Hand-over after the visit to the orchard research group

They run picking trials with lychee growers and want a tracked fruit-picking manipulator. It drives up to a tree, takes off a whole cluster and lays it in a basket. They plan ten machines a year.

**Fruit.** Clusters weigh up to 2.4 kg on stems of 3 to 6 mm, and mustn't drop when they come free. They hang 0.5 to 1.2 m above the ground, up to 0.8 m ahead of the machine. Stems lean and branches get in the way, so the tool must be able to choose its side. Their vision places a stem to within 15 mm. Taking it off may last 1.5 s. The basket holds 8 kg.

**Ground.** Soft soil, wet grass and dust, in dry weather. Mean ground pressure at most 15 kPa, slopes to 15°, 2.5 km/h, and 80 mm clear between the tracks. It mustn't tip with the arm stretched out ahead.

**Transport.** At most 800 mm over the tracks (the basket may hang outside), 1.4 m long with the arm aside, and 240 kg with the basket empty.

**Power.** Two hours on a charge at 600 W average.

**Safety.** Emergency stops to ISO 13850, one in the operator's hands and one on the machine. They stop everything; then the arm mustn't fall, nor the machine roll.

**What it must take.** Tools on an ISO 9409-1-50-4-M6 flange. Their 230 V tower computer (156 x 278 x 224 mm, 5 kg) rides along. So does their USB depth camera (110 x 32 x 28 mm, two M3 holes 45 mm apart), which must watch the tool at work.

**Service.** They write their own motion control and need every joint open to them. A failed joint must come out on site with hand tools.

The maker is a general machine builder with its own machining, sheet metal and welding. Regular suppliers do castings, forgings, mouldings, printed plastics, springs, rubber, heat treatment, coatings and circuit boards.

**Design reasoning**

**What the orchard asks in numbers**

At the mass limit, with a full basket, the machine weighs 240 × 9.81 + 80 = 2,434 N. On 15° that pulls back with 630 N, and soft ground adds about a tenth of the weight, so the tracks must push with about 870 N. The arm's worst case is a 2.4 kg cluster at full stretch, level with the shoulder.

**Track width from soil pressure**

The first and last road wheels stand 646 mm apart. With belts 100 mm wide the pressure would be 2,434 / (2 × 0.646 × 0.1) = 18.8 kPa, which is too much. Belts of 150 mm give 12.6 kPa. With the track centres 560 mm apart the machine is 710 mm wide over the tracks, and a hull 344 mm wide fits between them.

Each sprocket has 11 teeth at a pitch of 60 mm, and its cords run at a radius of 105 mm. A geared 48 V motor gives it 60 N m rated and 120 N m at the peak. Both tracks push with 2 × 60 / 0.105 = 1,143 N against the 870 N needed. Skid turning on soil with a friction of 0.6 adds about 420 N per track, so in a turn on the full slope the harder-driven track needs about 90 N m, above its rating but within its peak.

At the peak, one track pulls 1,143 N at 108 mm from the hull's side, or 123 N m. A welded 6.35 mm doubler spreads that to floor, tail and top.

Eight swing arms each carry a pair of 110 mm wheels on a coil spring. They sit between aluminium side plates 4.76 mm thick and 32 mm apart. The wheels rise by about 15 mm. That is short travel, and I accept it to keep the deck at 415 mm.

**How many joints the arm needs**

Placing a cut takes three motions and squaring it to a leaning stem takes two. Five axes would do that, but the approach side would then be whatever falls out. The sixth axis lets the tool come in between branches.

The links are 408 and 376 mm. With the tool level at 1.2 m, a stem can stand 1.06 m from the base axis, or 0.92 m ahead of the tracks.

**Torque, joint by joint**

The stem lies 1,296 mm from the shoulder at full stretch. The cluster alone asks 2.4 × 9.81 × 1.296 = 30.5 N m. With arm, cutter and camera I estimate 133 N m.

- **Base, shoulder and elbow** share one module. Its motor gives 2 N m, which through 100:1 at 70% makes 140 N m; the peak is 200. The shoulder is the tight one, with 5% in hand. The elbow has a shorter lever, and the base lifts nothing on level ground.
- **The three wrist joints** share a smaller module, rated at 28 N m with a 54 N m peak. The estimate for the worst one is 21 N m.

A planetary reducer without a central bore would put the supply wires outside joints that turn ±175°. A hollow strain wave unit lets 48 V and CAN run through the middle, and its crossed rollers carry the output. The output encoder's tube runs back through the rotor without touching it.

The brake is a six-pointed star on each rotor, caught by a sprung pin. The rotor may turn 60° before a point meets the pin. That is 0.6° at the joint, or about 14 mm at the stem from the shoulder alone, and twice that if elbow and wrist give way too. The star is clamped by disc springs, so it slips instead of breaking when it is caught at speed.

**Joints that come apart on site**

Ordinary flange screws would need access from inside the next housing. Here hexagon heads pass through keyholes, a 12° twist carries them onto their lands, and a flat spanner tightens them through the gap. A ring and a rubber band, or on the upper arm a sliding collar, close the gap. Output flanges are 7075-T6; the link ends, which have the same slots, are 6061-T6.

**One motor grips and cuts**

A separate gripper motor like the cutter's 0.71 kg unit would hang 1.13 m from the shoulder. It would add 7.9 N m and take the shoulder past its rating, so one screw must do both jobs.

A NEMA 23 stepper drives a Tr8x2 screw. The crosshead moves 12 mm and swings two jaws by 16° each, which leaves a mouth about 40 mm wide at the tips. At 13.3 mm/s it shuts in 0.9 s.

A sprung pressure plate runs ahead of the upper blade, so the stem is held before it is cut. It presses a 6 mm stem, 50 mm from the pivot, with 90 N, and a 3 mm stem at the tips with 44 N. Both gripping faces are serrated across the stem.

I allow 180 N for the cut. At the tips each jaw then needs 180 × 0.086 + 90 × 0.05 = 20 N m, or about 625 N at the crosshead when shut and 720 N where the edges meet a 6 mm stem. With pivot friction I take 760 N. At 30% screw efficiency that is 0.8 N m, against 0.9 N m running torque. The screw locks itself when power goes.

**Hull, deck and supply**

The battery holds 48 × 30 = 1,440 Wh. At 15 kg it belongs low in the hull, where it slides in through the nose. An inverter feeds the tower computer and the arm's controller. The deck is 6.35 mm aluminium on slotted rails, with a 12.7 mm plate under the arm's foot.

The basket hangs on two steel hooks 60 mm wide and 6.35 mm thick. Fruit and basket weigh about 101 N, which at 247 mm makes 25 N m. On a 3 g bump, hooks of 4.76 mm would see 216 MPa across the screw holes, only 8% under the steel's 235. That is too little for a load hung out where people walk. At 6.35 mm it is 216 × (4.76 / 6.35)² = 121 MPa, and 40 MPa at rest.

**Making ten a year**

- **Hull, covers and controller case** are laser cut and folded steel, with straight bends.
- **Joint housings** come to 30 of each size, too few for a die. They are sand cast in A356, with a 5 mm blend between barrel and port; the seats are machined.
- **Shafts, flanges, wheels and link ends** are turned.
- **Caps, tool sleeves and cutter covers** are sintered PA12, which needs neither draft nor tool.
- **Bought:** gears, motors, encoders, bearings, tracks, gearmotors, battery and electronic units. The joints' drive boards are our own, made by the board supplier.

**Wires inside, leads outside**

Power and CAN pass from joint to joint through the hollow tubes. The arm's 12 A fuse can't feed every large motor at its rated 10.5 A, so the controller shares the current out.

Camera and cutter leads run outside, with a loop at each joint for its whole range. That way the tool can be changed without opening the arm, but the loops can catch on twigs. This stays open: before release they need a smooth sleeve and sprung holders that draw them against the arm. Neither is in the model yet.

**Putting it together and getting back in**

1. Weld and paint the hull. Hang gearmotors, side plates, arms and rollers, then lay the tracks on slack and tension them.
2. Fill the hull and tie its cables from above, then fit the lid, the deck and the arm's controller.
3. Build each joint on the bench and join them from the foot outward.
4. Add cutter and camera, load the deck, plug in, and close hatches and covers.

Four screws under the hull slacken the battery's straps, and it leaves by the nose hatch once its two front stops are unscrewed. A spanner reaches the track tensioner through a window.

**Check against the brief**

- Ten a year: met by the processes chosen.
- 2.4 kg at full stretch: to be tested. The estimate of 133 N m leaves only 5% below the shoulder's rated 140.
- Cutting 6 mm: to be tested, since the margin at the tips is thin.
- Holding stems: to be tested. A full cluster on a 3 mm stem needs a grip friction of 23.5 / (2 × 44) = 0.27.
- Reach: met with a level tool, 0.92 m ahead at 1.2 m high and more at 0.5 m. Strongly leaning stems are to be tested.
- Choice of side: open for the farthest stems. Six axes give it close in, but 0.8 m ahead at 1.2 m high a level tool can turn only about 30° to either side. We must ask the group whether that is enough or the machine may drive nearer.
- Stem within 15 mm: to be tested. The mouth is 40 mm wide at the tips, enough for 15 mm either way, but it narrows toward the pivot, where the jaws must push the stem to the middle.
- Time: met, 0.9 s of the 1.5 s allowed.
- Basket of 8 kg: strength met, with 40 MPa in the hooks at rest and 121 MPa on a 3 g bump. Whether 330 x 370 x 140 mm holds that much loose fruit is to be tested.
- Laying down: the arm brings the stem over the basket's middle, about 60 mm above the rim. To be tried with whole clusters.
- Ground pressure: met, 12.6 kPa at the mass limit against 15.
- Slope: met for driving straight at rated torque, 1,143 N against 870. Grip isn't shown: it takes a coefficient of 870 / (2,434 × cos 15°) = 0.37, to be tested on wet grass. If the tracks slip, they need deeper lugs.
- Speed: met, 3.0 km/h against 2.5.
- Clearance: met, 97 mm at rest under the nose hatch's lower edge and the battery's strap screws, less a few millimetres of spring sag. With the springs fully in it is 82 mm. The hatch's edge dips up to 2 mm further when only the front springs are fully in, which leaves 80 mm. That is why the hatch's long edges have a gasket only 6 mm wide and flanges only 10 mm high. With 10 and 12 mm the edge would hang 4 mm lower and leave 78 mm with the springs fully in.
- Tipping: to be tested. I estimate 155 N m over the front road wheels against more than 450 N m holding, on level ground. The same sum for a 15° slope has yet to be done.
- Size: met, 710 mm over the tracks against 800, and 1,201 mm long, or about 1.28 m with cable loops, against 1.4 m. The pendant's cable hangs 105 mm outside one track and must be tucked in for transport.
- Mass: estimated at 190 kg, to be weighed.
- Two hours: 1,440 / 600 = 2.4 h, to be tested.
- Stops: buttons on pendant and tail open one loop. Compliance with ISO 13850 is to be tested.
- Rolling: met, each track brake holds 4 × 35 = 140 N m against 33.
- Arm held: to be tested, with the drop above and the star's slip torque.
- Tool flange: four M6 on a 50 mm circle round a 31.5 mm recess, as the standard asks. The recess and the pin hole still lack their H7 tolerance and the 63 mm rim its h8, which must be added before release.
- Computer: met, the deck has its 156 x 278 x 224 mm, and the 1,500 W inverter its 250 W.
- Camera: it stands about 430 mm from the tips. It looks parallel to the tool, so they lie about 28° below its axis. Its angle of view must be checked against that, and the holder's seat tilted if it falls short.
- Dust and wet grass: missed on the deck. Hull and joints are closed with gaskets and bands, apart from the hull's two drain holes, and the controller's air is filtered. Computer, monitor and stepper driver stand open on the deck, so a shower stops work. It could also give someone a shock, so before release the computer, the cutter's 230 V supply and the controller's end walls, with their mains inlet, switch and louvres, must get splash-proof hoods that still let air through and clear the arm. Still to be worked out are their shape round plugs and cables, the openings for cooling air, and the room that the arm's sweep leaves them.
- Open joints: wired, not yet shown. Each drive is on CAN, but the group's computer reaches it through the control computer. That one's software and the drives' commands must be opened and documented.
- Joint swap: met in layout, to be tried on site.

The splash-proof hoods are not yet in the model.

design.py (build123d, millimetres) builds the pieces and their assembly, and ends with product, the parts list, where each made piece names the folder of its shop programs. Its other words: bodies: what moves as one, the first standing still; joins: how the copies of a body hold; joints: a tree, each at 0 in the pose drawn; stops: copies that meet at the end of a range; loops: pins that close a linkage; couples: gears, screws, belts and cables; followers: pushed along until they touch; springs: their two ends; order: each copy with the way it comes from, and how far; show: about six seconds of the product at work; carries: the load of its use; yearly: how many are made in a year; spec: the ratings, loads, sizes and flows of such a product; drives: what moves each axis; tools: tool points with their payload; harnesses: wires and cables with their ends, holds and runs, cut to length; tolerances: datums, sizes and fits that matter, by piece. Part 1 of 6:

FILE: design.py
"""Tracked lychee picker: a six-axis collaborative arm with a grip-and-cut shear on a rubber-tracked carrier."""

import math
from functools import cache

from build123d import *


# ---------------------------------------------------------------- standard threads and heads
PITCH = {2: 0.4, 2.5: 0.45, 3: 0.5, 4: 0.7, 5: 0.8, 6: 1, 8: 1.25, 10: 1.5, 16: 1.5}
CLEAR = {2: 2.4, 2.5: 2.9, 3: 3.4, 4: 4.5, 5: 5.5, 6: 6.6, 8: 9, 10: 11}
HEAD = {2: 3.8, 2.5: 4.5, 3: 5.5, 4: 7, 5: 8.5, 6: 10, 8: 13, 10: 16}
BUTTON = {3: 5.7, 4: 7.6, 5: 9.5, 6: 10.5, 8: 14, 10: 17.5}
HEX_KEY = {2: 1.5, 2.5: 2, 3: 2.5, 4: 3, 5: 4, 6: 5, 8: 6, 10: 8}
FLATS = {3: 5.5, 4: 7, 5: 8, 6: 10, 8: 13, 10: 16}
HEX_HIGH = {3: 2, 4: 2.8, 5: 3.5, 6: 4, 8: 5.3, 10: 6.4}
NUT_HIGH = {3: 2.4, 4: 3.2, 5: 4.7, 6: 5.2, 8: 6.8, 10: 8.4}
LOCK_NUT_HIGH = {4: 5, 5: 6.2, 8: 9.2, 10: 11.4}
CLINCH_HOLE, CLINCH_BODY = {3: 4.2, 4: 5.4, 5: 6.4, 6: 8.7}, {3: (6.3, 1.5), 4: (7.9, 2), 5: (8.7, 2), 6: (11, 4)}
WASHER_T, LIMITER_HEAD, SEALING_WASHER, EARTH_STUD_LONG = {4: 0.8, 6: 1.6, 10: 2}, 1.5, (14, 8.7, 1), 15
LEAD_IN, BEARING_PRESS, REGISTER_PLAY, CLOSE_PLAY = 0.5, 0.01, 0.1, 0.03

# ---------------------------------------------------------------- hull
HULL_HALF, HULL_T, HULL_BEND, SIDE_T = 172, 3.04, 4, 3.42
NOSE, TAIL, HULL_FLOOR, HULL_TOP, HULL_LIP = -578, 548, 100, 352, 70
HULL_LINE = [(NOSE + HULL_LIP, HULL_TOP), (NOSE, HULL_TOP), (NOSE, 268), (-440, HULL_FLOOR),
             (TAIL, HULL_FLOOR), (TAIL, HULL_TOP), (TAIL - HULL_LIP, HULL_TOP)]  # floor and tail
BILGE = HULL_FLOOR + HULL_T
LID_T, LID_FRONT, LID_BACK = 1.9, -548, 530
LID_SCREWS = [(x, y) for x in (-150, 0, 150) for y in (-525, 495)]
LEDGE, ROOT_GAP, ENTRY_D = (12, 6), 1, 62  # the bars that carry the lid's gasket, the weld's gap at their ends, and the hole for its cable entry
ENTRY_CABLES = {"Cutter mains": (-16, -12, 7), "Computer mains": (0, -12, 7), "Controller mains": (16, -12, 7),
                "Track data": (-14, 12, 4), "Stop line": (0, 12, 5), "Cutter stop line": (14, 12, 4.5)}  # place and size
TIE_BAR, TIE_BARS = (16, SIDE_T), [(-430, 300), (-230, 300), (-30, 300), (140, 300), (330, 300), (460, 259)]  # the hull's cables are tied to these rungs, (y, z)
TIE_SLOT, TIE_PITCH, TIE_SLOTS = (4, 7), 12, 22
DECK_BEAM = (25, 16)  # under each lip, it takes the deck's bolts to the hull's sides
DOUBLER, DOUBLER_T = [(340, 108), (540, 108), (540, 344), (420, 344), (340, 264)], 6.35  # spreads a gearbox's moment to floor, tail and top
DRAINS, HULL_EARTH, TAIL_STOP = [(0, -420), (0, 480)], (125, 200), -137
HATCH_WIDE, HATCH_LAP, NOSE_HATCH, TAIL_HATCH = 290, 12, 184, 138  # for the battery, and for inverter and gear motors
HATCH_SEAL, HATCH_FLANGE = 6, 10  # the gasket's width along the long edges, and their height: both keep the nose hatch clear of the ground

# ---------------------------------------------------------------- tracks and suspension; points are (y, z)
TRACK_X, TRACK_WIDE, BELT_T, TREAD, LINKS = 280, 150, 10, 10, 44  # track and sprocket have a pitch of 60 at the cords
GUIDE_HIGH, GUIDE_IN, GUIDE_OUT = 16, 28, 40
WHEEL_D, IDLER_D, WHEEL_IN, WHEEL_OUT, WHEEL_BOSS, WHEEL_DISH = 110, 80, 42, 66, 46, 4
AXLE_Z = TREAD + BELT_T + WHEEL_D / 2
STATIONS = [(258, 1), (38, 1), (-182, 1), (-388, -1)]  # each road wheel, and the way its arm trails
IDLERS = [(-537, 272), (-493, 174)]
SPROCKET, SPROCKET_R, TEETH, SPROCKET_T = (484, 195), 100, 11, 12.7
SPROCKET_PCD, SPROCKET_SEAT, DRIVE_SHAFT, KEY_WIDE, KEY_TOP = 70, 50, 25, 8, 15.8  # DIN 6885 keyway
GEARBOX, GEARBOX_DEEP, SNOUT, GEARBOX_PCD = 110, 90, 60, 110
ARM_REACH, ARM_DROP, ARM_T, ARM_EYE, BUMP = 67, 47, 30, 29, 12
REBOUND, REBOUND_D, REBOUND_HIGH = 3, 16, 34  # the arm's tail meets its stop while the spring still presses
TAIL_T, BUFFER_D, BUFFER_AT = 9, 26, (-36, 23)  # the tail's back meets a rubber buffer at 10 degrees, and squeezes it by 1.2 at full bump
SPRING_LEAN, SPRING_TOP, SPRING_FOOT, SPRING_D, SPRING_WIRE, SPRING_FREE = 19, 130, 29, 26, 4, 92
SPRING_SPIGOT = (16, 12)
FRAME_GAP, FRAME_T = 32, 4.76
SPRING_FITTED = SPRING_TOP - FRAME_GAP / 2 - SPRING_FOOT
FRAME_FACE = FRAME_GAP / 2 + FRAME_T
STANDOFF = TRACK_X - FRAME_FACE - HULL_HALF
HUB_D, HUB_HALF, WHEEL_BEARING, AXLE_HALF = 42, 41, (15, 32, 9), 59  # bearings 6002
AXLE_FLOAT = 0.4  # the outer rings slide so far between the hub's floors
PIVOT_D, BUSH_D, BUSH_LONG, BUSH_FLANGE, PIVOT_EYE = 18, 20, 12, (26, 1), 19
PIVOT_COLLAR, PIVOT_PLAY, PIVOT_SEAL = (30, 2.5), 0.3, (26, 1.5)  # the sleeves' collars take the side load and the stud's preload
PIVOT_FLOOR = FRAME_GAP / 2 - PIVOT_COLLAR[1] - PIVOT_PLAY / 2 - BUSH_FLANGE[1]
CARRIERS, CARRIER_D, CARRIER_WIDE, CARRIER_PLAY = (-230, 10, 250), 80, 31, 0.2  # rollers under the track's top run
SLIDER_BOLTS, SLIDER_TAIL, TENSIONER = [(-465, 250), (-410, 250)], -388, (-345, 250)
SLIDER_T, SLIDER_OUT, SLIDER_BACK, TENSION_BLOCK, TENSION_SCREW, SPANNER_WINDOW = 31.5, 15, 20, (20, 56), 80, (54, 44)
FRAME_STUD, STUD_DEEP = 80, 20

# ---------------------------------------------------------------- deck
RAIL, BEARER_X, BEARER = 30, 105, (40, 25)
DECK_HALF, DECK_FRONT, DECK_BACK, DECK_T = 300, -568, 345, 6.35
RAIL_Z = HULL_TOP + LID_T + BEARER[1] + RAIL / 2
DECK = RAIL_Z + RAIL / 2 + DECK_T
CROSS_RAILS = [DECK_FRONT + RAIL / 2, -362, -60, DECK_BACK - RAIL / 2]
RAIL_SCREWS = [(s * (DECK_HALF - RAIL / 2), y) for s in (-1, 1) for y in (-552, -270, 40, 325)]
CABLE_HOLE, CABLE_HOLE_D = (40, -307), 76
DECK_TIE, PENDANT_TIE, TIE_EAR = (22, -490), (-255, 262), 12
BASE, ARM_PLATE = (120, -461), (240, 146, 12.7)  # the plate under the deck
BASKET, BASKET_AT, BASKET_RIBS = (330, 370, 140), (362, -365, 405), (13, 12)
BASKET_WIRE, BASKET_RIM, BASKET_PITCH, BASKET_BEND, BASKET_HOOPS = 3.5, 6, 27.5, 12, (45, 90)
HOOKS, HOOK_T, HOOK_WIDE, HOOK_HOLES = (-150, 150), 6.35, 60, [(0, -18), (0, 18)]
GUARD, GUARD_T = (350, 76), 1.21  # keeps stalks out of the track
HORNS, HORN_T = [(-160, 296), (160, 296)], 1.9  # the pendant's cable is wound on them, behind the controller

# ---------------------------------------------------------------- what rides on the deck and in the hull
CASE, CASE_AT, CASE_T, CASE_BEND, CASE_LIP, CASE_FOOT = (530, 382, 195), (-10, 49), 1.52, 1.5, 22, 8
CASE_FEET = [(x, y) for x in (-235, 235) for y in (-160, 160)]
CASE_SCREWS = (-230, 0, 230)
HANDLE, HANDLE_AT, FAN, FAN_AT, FAN_SCREWS = (124, 52), (-12, 146), 80, (-10, 58), 71.5  # places on the end walls, (y, z)
FAN_GUARD, FAN_DEEP = (84, 5), 25
CASE_STAYS, STAY_D = [(y, z) for y in (-178, 178) for z in (30, 182)], 8  # they tie the end walls together
CASE_SOCKETS, CASE_SWITCH, CASE_INLET, EARTH_STUD = [(55, 92), (100, 80)], (152, 135), (120, 70), (190, 5)
BOND_STUD, SWITCH_PEG = (-170, -100), (3, 14.5)  # the cover's earth strap has a stud in floor and top; a peg keeps the switch from turning
CASE_TIES = {"inlet tie": (140, 0, 180), "floor tie": (0, -25, 180), "corner tie": (-150, -10, 180), "switch tie": (-195, 95, 90)}  # place and heading of the mains wires
LOCK_WASHER, LUG_T = 0.5, 1
LUG_SEAT = LOCK_WASHER + NUT_HIGH[4]
PC, PC_AT, PC_FOOT = (156, 270, 218), (-195, -402), 6
MONITOR, MONITOR_AT, PANE_ROOM = (180, 310, 30), (-175, -355), 1.5
PENDANT, PENDANT_AT, PENDANT_HIGH, PENDANT_YAW, PENDANT_TILT = (355, 235, 42), (-110, -18), 64, 10, 5
BATTERY, BATTERY_Y, RUNNER, RUNNER_X = (240, 310, 130), -230, (20, 15), 90
STRAP_T, STRAP_WIDE, STRAP_PLAY, STRAP_PAD, PAD_SQUEEZE, BRACKET_HOLE = 2, 40, 0.4, 5, 1.5, 16
SHOE_T, SHOE_LIP, RUNNER_RAMP = 0.91, (14, 30), 30  # the battery slides in up the runners' ramps and under the shoes' lips, at these angles
# Units on screwed flanges: size, place on their floor (in the hull, x runs aft), screw
FLANGED = {"Inverter": ((250, 140, 80), (295, 0), 5), "Track controller": ((100, 140, 45), (60, 0), 5),
           "Arm supply": ((250, 110, 62), (30, -110), 3), "Control computer": ((200, 130, 55), (85, 105), 3),
           "Safety module": ((90, 110, 50), (-100, 105), 3), "Stepper driver": ((100, 72, 34), (-10, -222), 4)}

# ---------------------------------------------------------------- arm
SHOULDER_HIGH, UPPER_ARM, FOREARM, ELBOW_ASIDE, TO_FLANGE = 122, 408, 376, 121.5, 94
POSE = {"base": -44, "shoulder": -15, "elbow": 76.5, "wrist 1": -60, "wrist 2": 0, "wrist 3": 0}  # from upright
TRAVEL = 175
RIM_SLANT, TWIST, NOTCH_AT, BAND_T, BAND_STRETCH, CAP_WALL, CREASE, BEAD = 14, 12, 7.5, 1.5, 0.5, 2.4, 0.6, 3
GASKET_T, GASKET_GAP = 3, 2  # foam, squeezed by a third
POSTS_AT, BRAKE_AT, ENCODER_AT, MOTOR_LEAD_AT = (60, 180, 300), 120, 220, 270
BOARD_POST, POST_THREAD, BOARD_T = 20, 12, 1.6
STAR_T, STAR_SHEET, WAVE_SPRING, BRAKE_PIN = 1.9, 2.28, 1.5, (3, 5)  # the pin's size and its height over the shield
RING_T, RING_PRESS, OUTPUT_RING, SET_SCREW, SET_SCREWS_AT = 2.5, 0.03, (2, 5.5), (2, 3), (135, 225)  # the output's ring is so thick at rim and hub
WAVE_KEY, KEY_SEAT, WAVE_PLAY = (2, 6), 0.8, 0.15
TUBE_DISC_T, TUBE_PLAY, FACE_GROOVE = 2.5, 0.02, (1.2, 0.3)


class Module:
    """A joint module. Its axis is z, its cap lies toward +z and its side port toward +x; the two axes cross at the origin."""

    def __init__(self, **sizes):
        vars(self).update(sizes)
        self.front = self.plate + self.gap - self.out
        self.flange_d = self.port_d - 2 * BAND_T
        self.gear_back = self.front + self.gear_long
        self.seat_d = self.bearing[1] - BEARING_PRESS
        self.wave_at = self.gear_back - 8
        self.web = self.gear_back + self.bearing[2] + 2
        self.stack_at = self.web + self.winding + 0.5
        self.shield_top = self.step + self.shield_t
        self.hub_top = self.step + self.bearing[2] + WAVE_SPRING + 1
        self.star_at = self.shield_top + BRAKE_PIN[1] - 1
        self.clip_at = self.star_at + STAR_T + self.disc_fitted
        self.ring_at = self.clip_at + self.clip[1] + 1
        self.shaft_end = self.ring_at + RING_T
        self.output_ring_at = self.shaft_end + 1
        self.board_at = self.shield_top + BOARD_POST
        self.post_top = self.board_at + BOARD_T + self.cap_post
        self.lead_r = (self.stator_d - 4 + self.rotor_d + 3) / 4


# The gears bear 140 N m on average and 204 at the peak (size 25, high torque), and 39 and 54 (size 17).
# The motors, of frames 85 and 50, give 2 and 0.43 N m without end, of which the gears pass 70%
LARGE = Module(name="Large", d=122, port_d=110, port=63, lip=6, out=77.5, plate=13, gap=6, pilot=102, rim=42.5, top=79, blend=5,
               bolts=12, bolt=4, bolt_long=20, bolt_pcd=90, keyhole=9, locator=3, band=5.5, well=20, channel=10, well_floor=45,
               gear_d=107, gear_t=10, gear_body=86, gear_long=41, gear_pcd=96, gear_screw=5, gear_screw_long=12,
               hub_d=64, hub_long=22, hub_pcd=46, hub_screws=8, hub_screw=6, hub_screw_long=16, tube=(18, 1.5), tube_disc=33, tube_pcd=26, shaft_bore=20, ring_bore=24,
               bearing=(25, 37, 7), bearing_name=6805, stator_d=85, rotor_d=54, stack=20, winding=4.5, step=22.5,
               room=102, register=100, shield_t=6, post_r=47, cap_post=20, star_r=26, clip=(23.9, 1.2), disc=(36, 0.7, 1.7), disc_fitted=1.8,
               board_d=100, rated=140, peak=200, speed=150, amps=10.5)
SMALL = Module(name="Small", d=82, port_d=76, port=45, lip=5, out=57.5, plate=11, gap=4, pilot=70, rim=31.5, top=59, blend=5,
               bolts=10, bolt=3, bolt_long=16, bolt_pcd=60, keyhole=7, locator=2.5, band=4.5, well=13, channel=8, well_floor=29,
               gear_d=75, gear_t=8, gear_body=60, gear_long=27, gear_pcd=67, gear_screw=3, gear_screw_long=10,
               hub_d=44, hub_long=16, hub_pcd=32, hub_screws=8, hub_screw=4, hub_screw_long=12, tube=(10, 0.75), tube_disc=22, tube_pcd=16, shaft_bore=11.8, ring_bore=14,
               bearing=(15, 24, 5), bearing_name=6802, stator_d=50, rotor_d=30, stack=14, winding=3, step=12.5,
               room=69, register=68, shield_t=5, post_r=30, cap_post=12, star_r=15, clip=(14.3, 1), disc=(21, 0.4, 0.95), disc_fitted=1.1,
               board_d=68, rated=28, peak=54, speed=180, amps=3)
RATIO, GEAR_SCREWS, RIB, RIB_DEEP = 100, 8, 2.4, 7
FOOT_D, FOOT_T, FOOT_NECK, FOOT_PCD, FOOT_BORE, FOOT_ROOM, FOOT_SOCKET, FOOT_FLAT = 172, 14, 122, 150, 76, 112, 19, 72
FOOT_HIGH = SHOULDER_HIGH - LARGE.out
UPPER_TUBE, LINK_END, LAP = (95, 6), 28, 25  # wall and bonded lap
UPPER_BORE, FORE_BORE, GLUE_LINE, LINK_DOWEL, LINK_DOWEL_AT = 84.5, 67.5, 0.1, (4, 10), 12  # the tubes' bored ends, and the pin that clocks each lap
FORE_TUBE, ELBOW_SEAM, WRIST_SEAM, SEAM_RING = (76, 5), 58, 258, 3
COLLAR_RING = (104, 2)  # squeezed by a fifth
COLLAR_DIMPLE = (4, 0.6)  # a ring of them round each collar; they are blind, and keep the rain out
# Grooves of the links' ends: radius and both flanks
SPANNER_GAP, FORE_SPANNER_GAP = (39, LARGE.plate, LARGE.plate + 8), (25.5, SMALL.plate, SMALL.plate + SMALL.gap)
COLLAR_GROOVE = (COLLAR_RING[0] / 2, 8.35, 11)
ELBOW_RISE = ELBOW_ASIDE - LARGE.out
# Round sections of the elbow, each by its point inside and outside the bend, (along the forearm, from the port's face)
ELBOW_SKIN = [((55, 0), (-55, 0)), ((55.3, 1.2), (-54, 20)), ((55.7, 2.4), (-45, 43)), ((56.2, 3.5), (-27, 63)),
              ((56.8, 4.5), (-1, 77)), ((57.4, 5.3), (28, 82)), ((ELBOW_SEAM, 6), (ELBOW_SEAM, 82))]
ELBOW_ROOM = [((34, 8), (-46, 20)), ((35, 10.5), (-38, 40)), ((37, 12.5), (-22, 57)),
              ((40, 14), (1, 69)), ((44, 15), (27, 73)), ((52, 16), (52, 72))]
TOOL_END, TOOL_END_D, TOOL_RING, TOOL_ROOM, TOOL_FLOOR = TO_FLANGE - SMALL.out, 75, 7, 50, 24
TOOL_SCREWS_PCD, TOOL_SOCKET, TOOL_SOCKET_AT, TOOL_BOARD_D, TOOL_BOARD_PCD, TOOL_BOARD_LIFT = 60, 13.5, -90, 47, 38, 3
ISO_D, ISO_PCD, ISO_RECESS = 63, 50, 31.5  # tool flange ISO 9409-1-50-4-M6

# ---------------------------------------------------------------- cutter; x runs from the tool flange to the tips
SLEEVE, SLEEVE_JOINT, SLEEVE_END, SLEEVE_FLOOR, SLEEVE_PANEL, BEAM_SCREWS = 56, 92, 178, 10, 5, (60, 124)
FLANGE_DOWEL, BEAM_DOWEL, BEAM_DOWELS = (6, 14), (6, 50), (77, 112)
COVER_END, COVER_BACK, COVER_FRONT, COVER_WALL, COVER_SCREW = 290, 78, 70, 2, (234, 10)
BULKHEAD, BULKHEAD_T, MOTOR_FACE, NEMA_HOLES, NEMA_PILOT = (57, 58), 10, 260, 47.14, 38.1  # NEMA 23
CHEEK_T, CHEEK_SCREW, MOTOR_LONG, SCREW_LONG, PLUG_X = 3.04, 10, 51, 50, 200
JAW_PIVOT, JAW_TAIL, JAW_T, JAW_OPEN, JAW_POST, JAW_EYE, JAW_HOLES = 358, (-40, 31), 4.76, 16, 10, 13, [(16, 22), (44, 25)]
JAW_SPRINGS, THRUST_T = (20, 10.2, 0.8, 2, 4.3), 1.5  # four discs DIN 2093 B 20 press the blades together with 550 N
ROD, ROD_T, ROD_Y, ROD_PIN = 22, 4.76, 17, (6, 5, 5, 8)  # the pin's shoulder and thread, each across and long
NUT, NUT_FLANGE, NUT_PCD, CROSSHEAD_T, TONGUE = (10.2, 15), (22, 3.5), 16, 12, 8
BLADE, BLADE_T, BLADE_SHEET, BLADE_BEVEL, BLADE_EDGE = (38, 86), 3, 3.42, 20, -1.5  # shut, each edge stands so far past the middle
JAW_BACK, JAW_HEEL, JAW_SHOULDER, STEM_AT = 31, 10, 50, 50
GRIP_T, TOOTH, GRIP_LEAD, PLATE_BACK, PLATE_EYE, PLATE_SWING, FRAME_DEEP = 12.7, (4, 1.2), 4, 4, 15, 18, 23  # lead and swing in degrees
SERRATION, SERRATION_FROM, SERRATION_DEEP = [0.35 + 2.5 * k for k in range(6)], 34, 1.1  # V-grooves in both gripping faces, whose ridges bite across the stem
FLAG, FLAG_T, FLAG_AT, FLAG_SCREWS = ((-11.5, 6), (-9.5, 3.5)), 1.52, -19, [(-3, 0), (3, 0)]  # steel on the crosshead: it covers the home switch 1.5 before the stop
GRIP_SPRING, GRIP_SPRING_X, GRIP_FREE, GRIP_FITTED = (11, 1.8), 28, 42, 35  # it presses a stem of 6 with 90 N, and one of 3 at the tips with 44 N
POST, POST_X, POST_TOP, POST_FOOT, HOLDER_FOOT, HOLDER_TOP = (22, 30), 18, 168, 52, 112, 190
HOLDER_BOLTS, CAMERA, CAMERA_X, CAMERA_SCREWS = (126, 154), (32, 110, 28), 52, 45


def jaw_tail(opening):
    """Where the rod's pin stands in the left jaw."""
    a = math.radians(opening)
    return (JAW_PIVOT + JAW_TAIL[0] * math.cos(a) - JAW_TAIL[1] * math.sin(a), JAW_TAIL[0] * math.sin(a) + JAW_TAIL[1] * math.cos(a))


def nut_place(opening):
    x, y = jaw_tail(opening)
    return x - math.sqrt(ROD ** 2 - (y - ROD_Y) ** 2)


NUT_X = nut_place(JAW_OPEN)
STROKE = nut_place(0) - NUT_X
SWITCH_AT = (NUT_X - CROSSHEAD_T / 2, -TONGUE / 2 - FLAG_T - 14.8)  # its face stands 0.8 beside the flag
CABLE_BANDS, BAND, SADDLE = {"White": 100, "Black": 246}, (4.8, 1.2), (14, 7, 5)

# Sockets of bought units in their own coordinates: kind, mouth, way out
SOCKET_FACE = {"C13": (30, 22), "USB-A": (16, 9), "USB-C": (11, 6), "RJ45": (18, 16), "SB50": (38, 18), "XT90": (24, 13),
               "XT60": (18, 10), "M23": (26, 26), "M8": (11, 11), "barrel": (10, 10), "Micro-Fit": (18, 10), "Mega-Fit": (16, 16), "pluggable": (32, 12), "KK": (8, 8), "JST": (11, 7)}
UP, DOWN, LEFT, RIGHT, FRONT, BACK = (0, 0, 1), (0, 0, -1), (-1, 0, 0), (1, 0, 0), (0, -1, 0), (0, 1, 0)
SOCKETS = {
    "Battery": {"out": ("SB50", (-70, -157, 95), FRONT)},
    "Power box": {"battery": ("SB50", (0, -72, 0), FRONT), "inverter": ("XT90", (-40, -72, 0), FRONT),
                  "tracks": ("XT90", (40, -72, 0), FRONT), "stop": ("M8 4", (70, -72, 0), FRONT), "cutter stop": ("M8 3", (90, -72, 0), FRONT),
                  "button": ("M8 4", (-85, -72, 0), FRONT)},
    "Inverter": {"in": ("XT90", (-80, 45, 82), UP), "controller": ("C13", (127, -44, 58), RIGHT),
                 "computer": ("C13", (127, 0, 58), RIGHT), "cutter": ("C13", (127, 44, 58), RIGHT)},
    "Track controller": {"in": ("XT90", (-25, -15, 47), UP), "left": ("M23 10", (25, -50, 47), UP),
                         "right": ("M23 10", (25, 50, 47), UP), "data": ("USB-A", (-25, 25, 47), UP)},
    "Computer": {"mains": ("C13", (22, -137, 48), FRONT), "screen": ("USB-C", (-52, -137, 140), FRONT),
                 "camera": ("USB-A", (-52, -137, 62), FRONT), "network": ("RJ45", (-52, -137, 92), FRONT),
                 "tracks": ("USB-A", (45, 137, 150), BACK), "cutter": ("USB-A", (15, 137, 110), BACK), "hub": ("USB-A", (45, 137, 190), BACK)},
    "Monitor": {"in": ("USB-C", (-92, -75, 12), LEFT)},
    "USB hub": {"in": ("USB-C", (0, -42, 15), FRONT)},
    "Cutter supply": {"mains": ("C13", (0, 69, 60), BACK), "out": ("barrel", (0, 69, 130), BACK)},
    "Stepper driver": {"in": ("barrel", (-35, 20, 36), UP), "data": ("USB-C", (-10, 20, 36), UP), "stop": ("M8 3", (30, 20, 36), UP),
                       "motor": ("pluggable 3.81 7", (10, -38, 18), FRONT)},
    "Arm supply": {"mains": ("C13", (100, 0, 64), UP), "out": ("XT60", (-100, 20, 64), UP)},
    "Control computer": {"network": ("RJ45", (40, 30, 57), UP), "bus": ("Micro-Fit 2x4", (-70, 0, 57), UP)},
    "Safety module": {"in": ("XT60", (20, -40, 52), UP), "bus": ("Micro-Fit 2x4", (25, 0, 52), UP), "arm": ("Mega-Fit 2x2", (-25, -40, 52), UP),
                      "pendant": ("Micro-Fit 2x5", (-25, 0, 52), UP), "stop": ("Micro-Fit 2x2", (25, 35, 52), UP),
                      "fan 1": ("KK 2", (-30, -57, 25), FRONT), "fan 2": ("KK 2", (30, -57, 25), FRONT)},
    "Inlet panel": {"mains": ("C13", (-22, 0, 5), UP), "network": ("RJ45", (10, 0, 5), UP), "stop": ("M8 4", (32, 0, 5), UP)},
    "Camera": {"usb": ("USB-C", (-18, 35, 12), LEFT)},
    "Cutter motor": {"leads": ("Micro-Fit 2x4", (0, -2, PLUG_X - MOTOR_FACE), FRONT), "switch": ("JST PH 3", (-12, 8, PLUG_X - MOTOR_FACE), LEFT)},
}


# ================================================================ features
def polar(r, angle):
    return r * math.cos(math.radians(angle)), r * math.sin(math.radians(angle))


def circle_of(pcd, count, start=0):
    return [polar(pcd / 2, start + k * 360 / count) for k in range(count)]


def corners(wide, deep):
    return [(sx * wide / 2, sy * deep / 2) for sx in (-1, 1) for sy in (-1, 1)]


def level(z, up=1):
    """The face at height z that looks up, or down."""
    return Plane((0, 0, z), RIGHT, (0, 0, up))


def radial(r, angle, z):
    """The face that looks outward at radius r."""
    return Plane((*polar(r, angle), z), UP, (*polar(1, angle), 0))


def broken(points):
    """An outline whose corners (a, b, chamfer) are cut off."""
    out = []
    for before, (a, b, *cut), after in zip(points[-1:] + points[:-1], points, points[1:] + points[:1]):
        if not cut:
            out.append((a, b))
        for other in (before, after) if cut else ():
            share = cut[0] / math.dist((a, b), other[:2])
            out.append((a + (other[0] - a) * share, b + (other[1] - b) * share))
    return out


def outline(points, mode=Mode.ADD):
    """A polygon in the open sketch, whichever way round its points go."""
    points = broken(points)
    area = sum(a[0] * b[1] - a[1] * b[0] for a, b in zip(points, points[1:] + points[:1]))
    return Polygon(*points[::1 if area > 0 else -1], align=None, mode=mode)


def turned(points, mode=Mode.ADD, on=Plane.XY):
    """Revolves a half section of (radius, height[, chamfer]) about the normal of a plane."""
    with BuildSketch(Plane(on.origin, on.x_dir, -on.y_dir)) as section:
        outline(points)
    revolve(section.sketch, Axis(on.origin, on.z_dir), mode=mode)


def ring(outer, bore, z0, z1, mode=Mode.ADD, on=Plane.XY):
    turned([(bore / 2, z0), (outer / 2, z0), (outer / 2, z1), (bore / 2, z1)], mode, on)


def block(x, y, z, mode=Mode.ADD, corner=0):
    """A box over three spans, with its upright edges rounded."""
    with BuildSketch(level(min(z))) as plan:
        with Locations((sum(x) / 2, sum(y) / 2)):
            Rectangle(abs(x[1] - x[0]), abs(y[1] - y[0]))
        if corner:
            fillet(plan.vertices(), corner)
    extrude(plan.sketch, abs(z[1] - z[0]), mode=mode)


def about(size, middle=0):
    return middle - size / 2, middle + size / 2


def holes(face, points, d, depth):
    with BuildSketch(face) as mouths:
        with Locations(*points):
            Circle(d / 2)
    extrude(mouths.sketch, -depth, mode=Mode.SUBTRACT)


def tapped(face, points, size, depth):
    """Blind threads, with the tap drill's hole two pitches deeper."""
    holes(face, points, size, depth)
    holes(face, points, round(size - PITCH[size] + 0.01, 1), depth + 2 * PITCH[size])


def countersunk(face, points, size, depth):
    with Locations(face):
        with Locations(*points):
            CounterSinkHole(CLEAR[size] / 2, 1.12 * size, depth, 90)


def folded(line, thickness, radius, plane):
    """The section of a bent sheet: line runs along one of its faces, and the metal lies to its left."""
    ways = [(Vector(b) - Vector(a)).normalized() for a, b in zip(line, line[1:])]
    lefts = [Vector(-w.Y, w.X) for w in ways]
    other = [Vector(p) + (a + b) * (thickness / (1 + a.dot(b))) for p, a, b in zip(line, lefts[:1] + lefts, lefts + lefts[-1:])]
    with BuildSketch(plane) as section:
        outline([*line, *[(p.X, p.Y) for p in other[::-1]]])
        for here, there, a, b in zip(line[1:], other[1:], ways, ways[1:]):
            inner, outer = (there, Vector(here)) if a.cross(b).Z > 0 else (Vector(here), there)
            fillet(section.vertices().sort_by_distance(inner)[0], radius)
            fillet(section.vertices().sort_by_distance(outer)[0], radius + thickness)
    return section.sketch


def sockets(unit):
    """The rims of a bought unit's sockets."""
    for kind, mouth, way in SOCKETS[unit].values():
        with BuildSketch(Plane(mouth, BACK if way[0] else RIGHT, way)) as rim:
            RectangleRounded(*SOCKET_FACE[kind.split()[0]], 2)
        extrude(rim.sketch, -6)


def rail_outline():
    """A 30 x 30 extrusion with four 8 mm T-slots."""
    half = [(4.1, 15), (4.1, 12.8), (8.2, 12.8), (8.2, 9.8), (4.4, 6)]
    side = [(15, 13), (13, 15), *half, *[(-x, y) for x, y in half[::-1]]]
    return [(x * c - y * s, x * s + y * c) for c, s in ((1, 0), (0, 1), (-1, 0), (0, -1)) for x, y in side]


RAIL_CORE = 6.8


def rail(length):
    with BuildSketch(Plane.YZ) as section:
        outline(rail_outline())
        Circle(RAIL_CORE / 2, mode=Mode.SUBTRACT)
    extrude(section.sketch, length / 2, both=True)


def plain_ring(outer, bore, z0, z1):
    with BuildPart() as piece:
        ring(outer, bore, z0, z1)
    return piece.part


# ================================================================ standard parts
def make_screw(standard, d, length):
    with BuildPart() as screw:
        shank = [(0, -length), (d / 2, -length, min(0.12 * d, 0.6))]
        top = {"ISO4762": d, "ISO7380": 0.55 * d, "ISO10642": 0, "ISO4017": 0, "ISO4026": 0}[standard]
        if standard == "ISO4762":
            turned([*shank, (d / 2, 0), (HEAD[d] / 2, 0), (HEAD[d] / 2, top, 0.1 * d), (0, top)])
        elif standard == "ISO7380":
            turned([*shank, (d / 2, 0), (BUTTON[d] / 2, 0), (BUTTON[d] / 2, 0.2 * top), (0.4 * BUTTON[d], 0.65 * top), (0.25 * BUTTON[d], top), (0, top)])
        elif standard == "ISO10642":
            turned([*shank, (d / 2, -0.62 * d), (1.12 * d, 0), (0, 0)])
        else:
            turned([*shank, (d / 2, 0), (0, 0)])
        with BuildSketch(level(top)):
            across = FLATS[d] if standard == "ISO4017" else HEX_KEY[d] * {"ISO4762": 1, "ISO4026": 0.6}.get(standard, 0.8)
            RegularPolygon(across / 2, 6, major_radius=False)
        if standard == "ISO4017":
            extrude(amount=HEX_HIGH[d])
        else:
            extrude(amount=-0.4 * d, mode=Mode.SUBTRACT)
    return screw.part


def hexagon_nut(d, flats, high):
    with BuildPart() as nut:
        with BuildSketch():
            RegularPolygon(flats / 2, 6, major_radius=False)
            Circle(d / 2, mode=Mode.SUBTRACT)
        extrude(amount=high)
    return nut.part


def make_nut(d):
    return hexagon_nut(d, FLATS[d], NUT_HIGH[d])


def make_lock_nut(d):
    with BuildPart() as nut:
        add(make_nut(d))
        turned([(d / 2, NUT_HIGH[d]), (0.47 * FLATS[d], NUT_HIGH[d]), (0.4 * FLATS[d], LOCK_NUT_HIGH[d]), (d / 2, LOCK_NUT_HIGH[d])])
    return nut.part


def make_clinch_nut(d):
    with BuildPart() as nut:
        ring(CLINCH_BODY[d][0], d, 0, CLINCH_BODY[d][1])
        ring(CLINCH_HOLE[d], d, -0.9, 0)
    return nut.part


def make_stud(d, length):
    with BuildPart() as stud:
        turned([(0, -length), (d / 2, -length, 0.6), (d / 2, 0), (0, 0)])
    return stud.part


def make_dowel(d, length):
    with BuildPart() as dowel:
        turned([(0, 0), (d / 2, 0, 0.1 * d), (d / 2, length, 0.1 * d), (0, length)])
    return dowel.part


def make_disc_springs(outer, bore, thick, pairs, fitted):
    """Pairs of disc springs, rim to rim, pressed to that height."""
    r0, r1, high = bore / 2, outer / 2, fitted / pairs
    outside, inside = [(r0, 0), (r0 + thick, 0)], []
    for z in (k * high for k in range(pairs)):
        outside += [(r1, z + high / 2 - thick), (r1, z + high / 2 + thick), (r0 + thick, z + high)]
        inside += [(r0, z + thick), (r1 - thick, z + high / 2), (r0, z + high - thick)]
    with BuildPart() as stack:
        turned([*outside, (r0, fitted), *inside[::-1]])
    return stack.part


def make_earth_stud():
    with BuildPart() as stud:
        turned([(0, 0), (2, 0), (2, EARTH_STUD_LONG, 0.48), (0, EARTH_STUD_LONG)])
    return stud.part


def make_limiter(d):
    """A headed steel sleeve that takes a bolt's preload in the floor of a printed piece."""
    with BuildPart() as limiter:
        ring(2 * d, d + 0.4, 0, LIMITER_HEAD)
        ring(d + 2, d + 0.4, -SLEEVE_FLOOR, 0)
    return limiter.part


def make_washer():
    return plain_ring(9, 4.3, 0, WASHER_T[4])


def make_frame_washer():
    return plain_ring(20, 10.5, 0, WASHER_T[10])


def make_o_ring(bore, cord):
    with BuildPart() as part:
        Torus((bore + cord) / 2, cord / 2)
    return part.part


def make_wide_washer():
    return plain_ring(18, 6.4, 0, WASHER_T[6])


def make_socket_nut():
    return hexagon_nut(16, 20, 4)


def make_slot_nut():
    """Its shoulders bear under the lips of the slot, at z = 0."""
    with BuildPart() as nut:
        with BuildSketch(Plane.YZ):
            outline([(3.9, 1.2), (3.9, 0), (7.7, 0), (7.7, -2.6), (5, -5.2), (-5, -5.2), (-7.7, -2.6), (-7.7, 0), (-3.9, 0), (-3.9, 1.2)])
        extrude(amount=8, both=True)
        Hole(3)
    return nut.part


def make_bearing_ring(sizes, inner):
    bore, outer, wide = sizes
    race = bore + 0.32 * (outer - bore)
    return plain_ring(race, bore, 0, wide) if inner else plain_ring(outer, race + 0.1, 0, wide)


def make_hex_post(length, thread):
    with BuildPart() as post:
        with BuildSketch():
            RegularPolygon(2.5, 6, major_radius=False, rotation=30)
        extrude(amount=length)
        ring(3, 0, -thread, 0)
        holes(level(length), [(0, 0)], 3, 8)
    return post.part


# ================================================================ arm: the joint module
def port_face(j):
    """The face of the side port on which the next flange seats; its x points toward the cap."""
    return Plane((j.port, 0, 0), UP, RIGHT)


def rim_face(j, lift=0):
    """The slanted face between housing and cap."""
    return Plane((0, 0, j.rim), BACK, (-math.sin(math.radians(RIM_SLANT)), 0, math.cos(math.radians(RIM_SLANT)))).offset(lift)


def port_bolts(j):
    return circle_of(j.bolt_pcd, j.bolts, 180 / j.bolts)


def port_seat(j, face):
    """What takes a slotted flange: a register inside a lip, a ring of threads, and the locating screw's notch."""
    turned([(0, 0), (j.pilot / 2, 0), (j.pilot / 2, j.lip - LEAD_IN), (j.pilot / 2 + LEAD_IN, j.lip), (0, j.lip)], Mode.SUBTRACT, face)
    with BuildSketch(face) as notch:
        with Locations(Rot(0, 0, NOTCH_AT) * Pos(j.pilot / 2 + 4, 0)):
            Rectangle(16, HEAD[j.locator] + 0.1)
    extrude(notch.sketch, j.lip, mode=Mode.SUBTRACT)
    tapped(face, port_bolts(j), j.bolt, j.bolt_long - j.plate + 1)


def keyholes(j):
    """Bayonet slots: the hexagon heads pass the round ends, and a twist carries them onto the lands."""
    with BuildSketch() as slots:
        with PolarLocations(0, j.bolts, 180 / j.bolts):
            SlotArc(Edge.make_circle(j.bolt_pcd / 2, start_angle=0, end_angle=TWIST), CLEAR[j.bolt])
        with PolarLocations(j.bolt_pcd / 2, j.bolts, 180 / j.bolts + TWIST):
            Circle(j.keyhole / 2)
    extrude(slots.sketch, j.plate, dir=UP, mode=Mode.SUBTRACT)
    tapped(radial(j.pilot / 2, NOTCH_AT, j.lip / 2), [(0, 0)], j.locator, 7)


def flange_rim(j):
    """The outside of a slotted flange, from its face to the back of its plate."""
    spigot = (j.pilot - REGISTER_PLAY) / 2
    return [(spigot, 0, LEAD_IN), (spigot, j.lip + 0.3), (j.flange_d / 2, j.lip + 0.3, 0.3), (j.flange_d / 2, j.plate)]


@cache
def housing_skin(j, stock=0):
    """The outside of the T, with the raised band near its front and the bead round its rim; stock lengthens its three ends."""
    with BuildPart() as skin:
        with BuildSketch(Plane((0, 0, -j.d), LEFT, UP)):
            Circle(j.d / 2)
        extrude(amount=2 * j.d)
        with BuildSketch(Plane((0, 0, 0), UP, RIGHT)):
            Circle(j.port_d / 2)
        extrude(amount=j.port + j.lip + stock)
        fillet([e for e in skin.edges() if e.geom_type not in (GeomType.CIRCLE, GeomType.LINE)], j.blend)
        with BuildPart() as band:
            with BuildSketch(Plane.XZ):
                with BuildLine():
                    crease = ThreePointArc((-0.52 * j.d, j.front + 3), (0.05 * j.d, j.front + 0.2 * j.d), (0.44 * j.d, j.front + 1))
                    Polyline(crease @ 1, (0.44 * j.d, -j.d), (-0.52 * j.d, -j.d), crease @ 0)
                make_face()
            extrude(amount=j.d, both=True)
            ring(j.d + 2 * CREASE, j.d - 10, -0.9 * j.d, 0, Mode.INTERSECT)
        with BuildPart():
            ring(j.d + 2 * CREASE, j.d - 10, 0, 0.9 * j.d, on=Plane((0, 0, 0), LEFT, UP))
            split(bisect_by=rim_face(j, -BEAD))
        split(bisect_by=level(j.front - stock))
        split(bisect_by=rim_face(j, stock), keep=Keep.BOTTOM)
    return skin.part


def housing_bores(j):
    """(diameter, z of its floor): from the front for the gear, then from the rear for brake, shield, stator, winding, bearing and shaft."""
    return ([(j.gear_d + 0.6, j.front + j.gear_t), (j.gear_body, j.gear_back + 0.5)],
            [(j.room, j.shield_top), (j.register, j.step), (j.stator_d, j.stack_at), (j.stator_d - 3, j.web), (j.seat_d, j.web - j.bearing[2]), (j.bearing[1] - 3, j.gear_back)])


def rib_pocket(j):
    """One pocket between two ribs of the port, on the port's x axis."""
    with BuildSketch() as pocket:
        apex = RIB / 2 / math.sin(math.pi / j.bolts)
        far = polar(j.pilot, 180 / j.bolts)
        outline([(apex, 0), (apex + far[0], -far[1]), (apex + far[0], far[1])])
        Circle(j.bolt_pcd / 2 - j.bolt - 0.5, mode=Mode.INTERSECT)
        Circle(j.well + RIB, mode=Mode.SUBTRACT)
        fillet([v for v in pocket.vertices() if abs(v.Y) > 1], 2.6)
    return pocket.sketch


def wire_well(j):
    """The well in the middle of the port, and the channel that takes the wires past the motor."""
    with BuildSketch() as well:
        Circle(j.well)
        with Locations((j.step / 2 + 6, 0)):
            SlotOverall(j.step + 12, j.channel)
    return well.sketch


def housing(j):
    with BuildPart() as part:
        add(housing_skin(j))
        from_front, from_rear = housing_bores(j)
        for d, floor in from_front:
            ring(d, 0, -j.d, floor, Mode.SUBTRACT)
        for d, floor in from_rear:
            ring(d, 0, floor, j.d, Mode.SUBTRACT)
        tapped(level(j.front + j.gear_t, -1), circle_of(j.gear_pcd, GEAR_SCREWS, 180 / GEAR_SCREWS), j.gear_screw, j.gear_screw + 3)
        tapped(level(j.step), [polar(j.post_r, a) for a in POSTS_AT], 3, POST_THREAD - j.shield_t + 1)
        port_seat(j, port_face(j))
        with BuildSketch(port_face(j)):
            with Locations(*[Rot(0, 0, k * 360 / j.bolts) for k in range(1, j.bolts)]):
                add(rib_pocket(j))
        extrude(amount=-RIB_DEEP, mode=Mode.SUBTRACT)
        with BuildSketch(port_face(j)):
            add(wire_well(j))
        extrude(amount=j.well_floor - j.port, mode=Mode.SUBTRACT)
    return part.part


def cap(j):
    posts = [polar(j.post_r, a) for a in POSTS_AT]
    with BuildPart() as part:
        ring(j.d, 0, 0, j.top)
        fillet(part.edges().sort_by(Axis.Z)[-1], j.d / 14)
        offset(amount=-CAP_WALL, openings=part.faces().sort_by(Axis.Z)[0])
        with BuildPart():  # the bead round the rim
            ring(j.d + 1.6, j.d - 2, 0, j.top)
            split(bisect_by=rim_face(j, GASKET_GAP + BEAD), keep=Keep.BOTTOM)
        split(bisect_by=rim_face(j, GASKET_GAP))
        with BuildSketch(level(j.post_top)):
            with Locations(*posts):
                Circle(4.6)
        extrude(amount=j.top - 1 - j.post_top)
        with Locations(level(j.top)):
            with Locations(*posts):
                CounterBoreHole(CLEAR[3] / 2, 3.2, 4, j.top - j.post_top)
        ring(2 * j.post_r - 12, 0, j.top - 0.6, j.top, Mode.SUBTRACT)  # the badge's recess
    return part.part


def cap_gasket(j):
    stretch = 1 / math.cos(math.radians(RIM_SLANT))
    with BuildPart() as part:
        with BuildSketch():
            Ellipse(j.d / 2, stretch * j.d / 2)
            Ellipse(j.d / 2 - 3.5, stretch * (j.d / 2 - 3.5), mode=Mode.SUBTRACT)
        extrude(amount=GASKET_T)
    return part.part


def output_flange_section(j):
    seat, bore = j.tube_disc / 2, j.tube[0] / 2 + 0.75
    return [(seat, 0, 0.3), *flange_rim(j), (j.hub_d / 2, j.plate, 0.3), (j.hub_d / 2, j.plate - 2), (bore, j.plate - 2), (bore, TUBE_DISC_T, 0.3), (seat, TUBE_DISC_T)]


def face_groove_d(j):
    return (j.hub_pcd + j.bolt_pcd) / 2


def tube_screws(j):
    return circle_of(j.tube_pcd, 4, 180 / j.hub_screws)


def output_flange(j):
    with BuildPart() as part:
        turned(output_flange_section(j))
        keyholes(j)
        with Locations(level(0, -1)):
            with PolarLocations(j.hub_pcd / 2, j.hub_screws):
                CounterBoreHole(CLEAR[j.hub_screw] / 2, HEAD[j.hub_screw] / 2 + 0.5, j.hub_screw + 0.5, j.plate)
        tapped(level(TUBE_DISC_T, -1), tube_screws(j), 2, 4.2)
        ring(face_groove_d(j) + FACE_GROOVE[0], face_groove_d(j) - FACE_GROOVE[0], 0, FACE_GROOVE[1], Mode.SUBTRACT)
    return part.part


def output_tube_section(j):
    bore, seat, body, disc = j.tube[0] / 2 - j.tube[1], (j.tube[0] - TUBE_PLAY) / 2, j.tube[0] / 2 + 0.5, (j.tube_disc - TUBE_PLAY) / 2
    shoulder, end = j.out + j.output_ring_at, j.out + j.board_at
    return [(bore, 0), (disc, 0), (disc, TUBE_DISC_T, 0.3), (body, TUBE_DISC_T), (body, shoulder), (seat, shoulder), (seat, end, 0.3), (bore, end)]


def output_tube(j):
    """Carries the wires through the joint, and the output's angle back to its encoder. Its disc centres and squares it, so that it runs clear of the rotor shaft."""
    with BuildPart() as part:
        turned(output_tube_section(j))
        countersunk(level(0, -1), tube_screws(j), 2, TUBE_DISC_T)
    return part.part


def rotor_seats(j):
    """The ground lengths: for wave generator and front bearing, and for the rear bearing."""
    return (wave_groove(j)[1] - 1.5, j.web), (j.step, j.step + j.bearing[2])


def clip_groove(j):
    """DIN 471: its radius and its two flanks."""
    return j.clip[0] / 2, j.clip_at - 0.1, j.clip_at + j.clip[1]


def wave_groove(j):
    """The same in front of the wave generator."""
    return j.clip[0] / 2, j.wave_at - WAVE_PLAY - j.clip[1], j.wave_at - WAVE_PLAY + 0.1


def key_seat(j):
    return radial(j.bearing[0] / 2 - KEY_SEAT, 0, j.wave_at + WAVE_KEY[1] / 2 + 1)


def rotor_shaft_section(j, stock=0):
    seat, collar, stub, bore = (j.bearing[0] + BEARING_PRESS) / 2 + stock, j.bearing[0] / 2 + 1.25, j.bearing[0] / 2 - 0.03, j.shaft_bore / 2
    ((start, front), (rear, past)), ring_seat = rotor_seats(j), (j.ring_bore + RING_PRESS) / 2 + stock
    return [(bore, start), (seat, start, 0.4 + stock), *grooved(seat, *wave_groove(j)), (seat, front), (collar, front, 0.3), (collar, rear, 0.3), (seat, rear), (seat, past),
            (stub, past + 1), *grooved(stub, *clip_groove(j)), (stub, j.ring_at), (ring_seat, j.ring_at), (ring_seat, j.shaft_end, 0.3 + stock), (bore, j.shaft_end)]


def rotor_shaft(j):
    with BuildPart() as part:
        turned(rotor_shaft_section(j))
        add(Location(key_seat(j)) * make_wave_key(), mode=Mode.SUBTRACT)
    return part.part


def make_wave_key():
    with BuildPart() as key:
        with BuildSketch():
            SlotOverall(*WAVE_KEY[::-1])
        extrude(amount=WAVE_KEY[0])
    return key.part


def shield_section(j):
    seat, rim, floor = (j.bearing[1] + CLOSE_PLAY) / 2, (j.register - CLOSE_PLAY) / 2, j.step + j.bearing[2] + WAVE_SPRING
    return [(seat, j.step, 0.3), (rim, j.step, LEAD_IN), (rim, j.shield_top), (seat + 2.5, j.shield_top),
            (seat + 2.5, j.hub_top), (j.bearing[1] / 2 - 2, j.hub_top), (j.bearing[1] / 2 - 2, floor), (seat, floor)]


def shield_slots(j):
    """(angle, radius of the inner end's centre, width): the ways of the bus wires and the motor's leads."""
    return [(0, j.well_floor + 2, j.channel + 2), (MOTOR_LEAD_AT, j.lead_r + 1, j.channel + 1)]


EAR_SCREWS = [(11, -7.5), (11, 7.5)]  # of brake solenoid and encoder head, from the star's tips


def seat_on_shield(j, angle):
    return Rot(0, 0, angle) * Pos(j.star_r, 0, j.shield_top)


def shield(j):
    with BuildPart() as part:
        turned(shield_section(j))
        with BuildSketch(level(j.step)):
            for angle, r, wide in shield_slots(j):
                with Locations(Rot(0, 0, angle) * Pos(r + 15, 0)):
                    SlotCenterToCenter(30, wide)
        extrude(amount=j.shield_t, mode=Mode.SUBTRACT)
        holes(level(j.shield_top), [polar(j.post_r, a) for a in POSTS_AT], CLEAR[3], j.shield_t)
        for angle in (BRAKE_AT, ENCODER_AT):
            holes(Plane(seat_on_shield(j, angle)), EAR_SCREWS, 2, j.shield_t)
    return part.part


def brake_star(j):
    """Gripped between spacer and disc springs: it holds twice the torque of weight and payload, and slips when the pin stops it at speed"""
    with BuildPart() as part:
        with BuildSketch():
            Circle(0.72 * j.star_r)
            with PolarLocations(j.star_r, 6, 30):
                Rectangle(j.star_r, 0.26 * j.star_r)
            Circle(j.star_r, mode=Mode.INTERSECT)
            Circle(j.bearing[0] / 2, mode=Mode.SUBTRACT)
        extrude(amount=STAR_T)
    return part.part


def brake_spacer(j):
    return plain_ring(j.bearing[0] + 3, j.bearing[0] + 0.1, j.step + j.bearing[2], j.star_at)


def make_brake_washer(j):
    """Two disc springs in series, pressed to where their force hardly changes with the height"""
    return make_disc_springs(j.disc[0], j.bearing[0] + 0.2, j.disc[1], 1, j.disc_fitted)


def make_circlip(j):
    (bore, thick), r = j.clip, j.bearing[0] / 2
    with BuildPart() as clip:
        ring(j.bearing[0] + 4.4, bore, 0, thick)
        block((r, r + 3.2), about(9), (0, thick), corner=1)
        block((0, 2 * r), about(2), (0, thick), Mode.SUBTRACT)
        holes(level(thick), [(r + 1.3, -2.7), (r + 1.3, 2.7)], 1.7, thick)
    return clip.part


def make_wire_bush(j):
    """Keeps the wires off either mouth of the output tube."""
    bore = j.tube[0] - 2 * j.tube[1]
    with BuildPart() as bush:
        turned([(bore / 2 - 0.6, -4), (bore / 2 - 0.02, -4), (bore / 2 - 0.02, 0), (j.tube[0] / 2 - 0.2, 0), (j.tube[0] / 2 - 0.2, 0.8), (bore / 2 - 0.6, 0.8, 0.5)])
    return bush.part


def board_plugs(j):
    """Where a drive's sockets stand: 48 V and CAN toward the port and toward the tube, then motor, brake and encoder."""
    r = j.board_d / 2
    return {"J1": (0.75 * r - 11, 0), "J2": (-0.62 * r, 0), "J3": (0.72 * r, 11), "J4": (-3, 0.35 * r),
            "J5": (0, -0.45 * r), "J6": polar(0.66 * r, BRAKE_AT), "J7": polar(0.66 * r, ENCODER_AT)}


TOOL_PLUGS = {"J1": polar(16, 108), "J2": (7, 3), "J3": polar(8, -72)}

def drive_board(j):
    with BuildPart() as part:
        with BuildSketch():
            Circle(j.board_d / 2)
            Circle(j.tube[0] / 2 + 1, mode=Mode.SUBTRACT)
            for angle, wide in ((0, 10), (BRAKE_AT, 6), (ENCODER_AT, 7), (MOTOR_LEAD_AT, j.channel)):
                with Locations(Rot(0, 0, angle) * Pos(j.board_d / 2, 0)):
                    SlotOverall(j.board_d / 5, wide, mode=Mode.SUBTRACT)
            with Locations(*[polar(j.post_r, a) for a in POSTS_AT]):
                Circle(1.6, mode=Mode.SUBTRACT)
            if j is SMALL:  # for the pegs of a Molex Nano-Fit header
                with Locations((0, board_plugs(j)["J5"][1] - 7.2)), GridLocations(5, 0, 2, 1):
                    Circle(0.8, mode=Mode.SUBTRACT)
        extrude(amount=BOARD_T)
    return part.part


def slide_ring(j):
    """Covers the spanner gap. While the band is off, it slides into the band's place and leaves the gap open."""
    return plain_ring(j.port_d, j.flange_d + 0.1, j.lip + j.band, j.plate + j.gap - 0.3)


def seam_band(j):
    return plain_ring(j.port_d, j.flange_d - 2 * BAND_STRETCH, j.lip, j.lip + j.band)  # stretched on


def make_large_housing():
    return housing(LARGE)


def make_small_housing():
    return housing(SMALL)


def make_large_cap():
    return cap(LARGE)


def make_small_cap():
    return cap(SMALL)


def make_large_cap_gasket():
    return cap_gasket(LARGE)


def make_small_cap_gasket():
    return cap_gasket(SMALL)


def make_large_output_flange():
    return output_flange(LARGE)


def make_small_output_flange():
    return output_flange(SMALL)


def make_large_output_tube():
    return output_tube(LARGE)


def make_small_output_tube():
    return output_tube(SMALL)


def make_large_rotor_shaft():
    return rotor_shaft(LARGE)


def make_small_rotor_shaft():
    return rotor_shaft(SMALL)


def make_large_shield():
    return shield(LARGE)


def make_small_shield():
    return shield(SMALL)


def make_large_brake_star():
    return brake_star(LARGE)


def make_small_brake_star():
    return brake_star(SMALL)


def make_large_brake_spacer():
    return brake_spacer(LARGE)


def make_small_brake_spacer():
    return brake_spacer(SMALL)


def make_large_drive_board():
    return drive_board(LARGE)


def make_small_drive_board():
    return drive_board(SMALL)


def make_large_slide_ring():
    return slide_ring(LARGE)


def make_small_slide_ring():
    return slide_ring(SMALL)


def make_large_seam_band():
    return seam_band(LARGE)


def make_small_seam_band():
    return seam_band(SMALL)


def make_gear_ring(j):
    """The fixed part of the strain wave unit: case, circular spline and the crossed rollers' outer race."""
    bore, body, race = j.hub_d / 2 + 0.05, j.gear_body / 2 - 0.02, j.front + j.gear_t / 2 + 1
    with BuildPart() as part:
        turned([(bore, j.front), (j.gear_d / 2, j.front), (j.gear_d / 2, j.front + j.gear_t), (body, j.front + j.gear_t), (body, j.gear_back, LEAD_IN),
                (bore, j.gear_back), (bore, j.gear_back - 8), (bore + 3, j.gear_back - 8), (bore + 3, race + 5), (bore, race + 5),
                (bore, race + 3.05), (bore + 3.05, race), (bore, race - 3.05)])
        with Locations(level(j.front, -1)):
            with PolarLocations(j.gear_pcd / 2, GEAR_SCREWS, 180 / GEAR_SCREWS):
                CounterBoreHole(CLEAR[j.gear_screw] / 2, HEAD[j.gear_screw] / 2 + 0.3, j.gear_screw, j.gear_t)
    return part.part


def make_flexspline(j):
    """The output of the unit: the crossed rollers' inner race and the thin cup."""
    r, face, race, bore = j.hub_d / 2 - 0.02, j.plate - 2 - j.out, j.front + j.gear_t / 2 + 1, j.shaft_bore / 2
    with BuildPart() as part:
        turned([(bore, face), (r, face, 0.4), (r, race - 3), (r + 3, race), (r, race + 3), (r, j.gear_back - 0.5),
                (r - 0.8, j.gear_back - 0.5), (r - 0.8, face + j.hub_long), (bore, face + j.hub_long)])
        holes(level(face, -1), circle_of(j.hub_pcd, j.hub_screws), j.hub_screw, j.hub_screw_long - 2)
    return part.part


def puller_threads(j):
    return level(j.wave_at, -1), circle_of(j.bearing[0] + 9, 2, 90), 3, 6


def make_wave_generator(j):
    """Its hub is 0.02 tight on the rotor shaft; a key drives it, and it lies between the front bearing's inner ring and a circlip."""
    r, bore, z0, z1, home = j.hub_d / 2 - 0.9, (j.bearing[0] - BEARING_PRESS) / 2, j.wave_at, j.gear_back - 1, j.web - j.bearing[2]
    with BuildPart() as part:
        turned([(bore, z0), (r, z0, 0.4), (r, z1), (r - 1.5, z1), (r - 1.5, z1 - 1), (r - 4.5, z1 - 1), (r - 4.5, z1),
                (bore + 1.4, z1), (bore + 1.4, home), (bore, home, 0.3)])
        holes(*puller_threads(j))
        block((0, bore + 1.5), about(WAVE_KEY[0]), (z0, home), Mode.SUBTRACT)
    return part.part


def make_stator(j):
    z0, z1, bore, r = j.stack_at, j.stack_at + j.stack, j.rotor_d / 2 + 0.5, j.stator_d / 2 - 0.02
    with BuildPart() as part:
        turned([(bore, z0), (bore + 1, z0), (bore + 1, z0 - j.winding, 1), (r - 2, z0 - j.winding, 1), (r - 2, z0), (r, z0, 0.4),
                (r, z1), (r - 2, z1), (r - 2, z1 + j.winding, 1), (bore + 1, z1 + j.winding, 1), (bore + 1, z1), (bore, z1)])
    return part.part


def make_rotor(j):
    return plain_ring(j.rotor_d, j.bearing[0] + 2.54, j.stack_at, j.stack_at + j.stack)


def ring_threads(j):
    return level(j.shaft_end), circle_of(j.star_r + j.ring_bore / 2, 2, 90), 2.5, RING_T


def make_rotor_encoder_ring(j):
    """Pressed against a shoulder of the shaft; a puller draws it off by two threads."""
    with BuildPart() as part:
        ring(2 * j.star_r, j.ring_bore, j.ring_at, j.shaft_end)
        holes(*ring_threads(j))
    return part.part


def set_screw_faces(j):
    return [radial(j.tube[0] / 2 + SET_SCREW[1], angle, j.output_ring_at + sum(OUTPUT_RING) / 2) for angle in SET_SCREWS_AT]


def make_output_encoder_ring(j):
    """Its hub stands on the tube's shoulder, and two set screws hold it there."""
    with BuildPart() as part:
        for d, thick in zip((2 * j.star_r, j.tube[0] + 2 * SET_SCREW[1]), OUTPUT_RING):
            ring(d, j.tube[0], j.output_ring_at, j.output_ring_at + thick)
        for face in set_screw_faces(j):
            holes(face, [(0, 0)], SET_SCREW[0], SET_SCREW[1] + 1)
    return part.part


def make_preload_washer(j):
    return plain_ring(j.bearing[1] - 0.3, j.bearing[1] - 3.5, 0, WAVE_SPRING)


def make_brake_solenoid():
    """Drawn under power; without it, a spring drives the pin 4 forward, between the star's points"""
    with BuildPart() as part:
        block((4, 17.5), about(10), (0, 10))
        block((8, 14), about(20), (0, 2))
        ring(BRAKE_PIN[0], 0, 0.6, 4, on=Plane((0, 0, BRAKE_PIN[1]), UP, RIGHT))
        holes(level(2), EAR_SCREWS, CLEAR[2], 2)
    return part.part
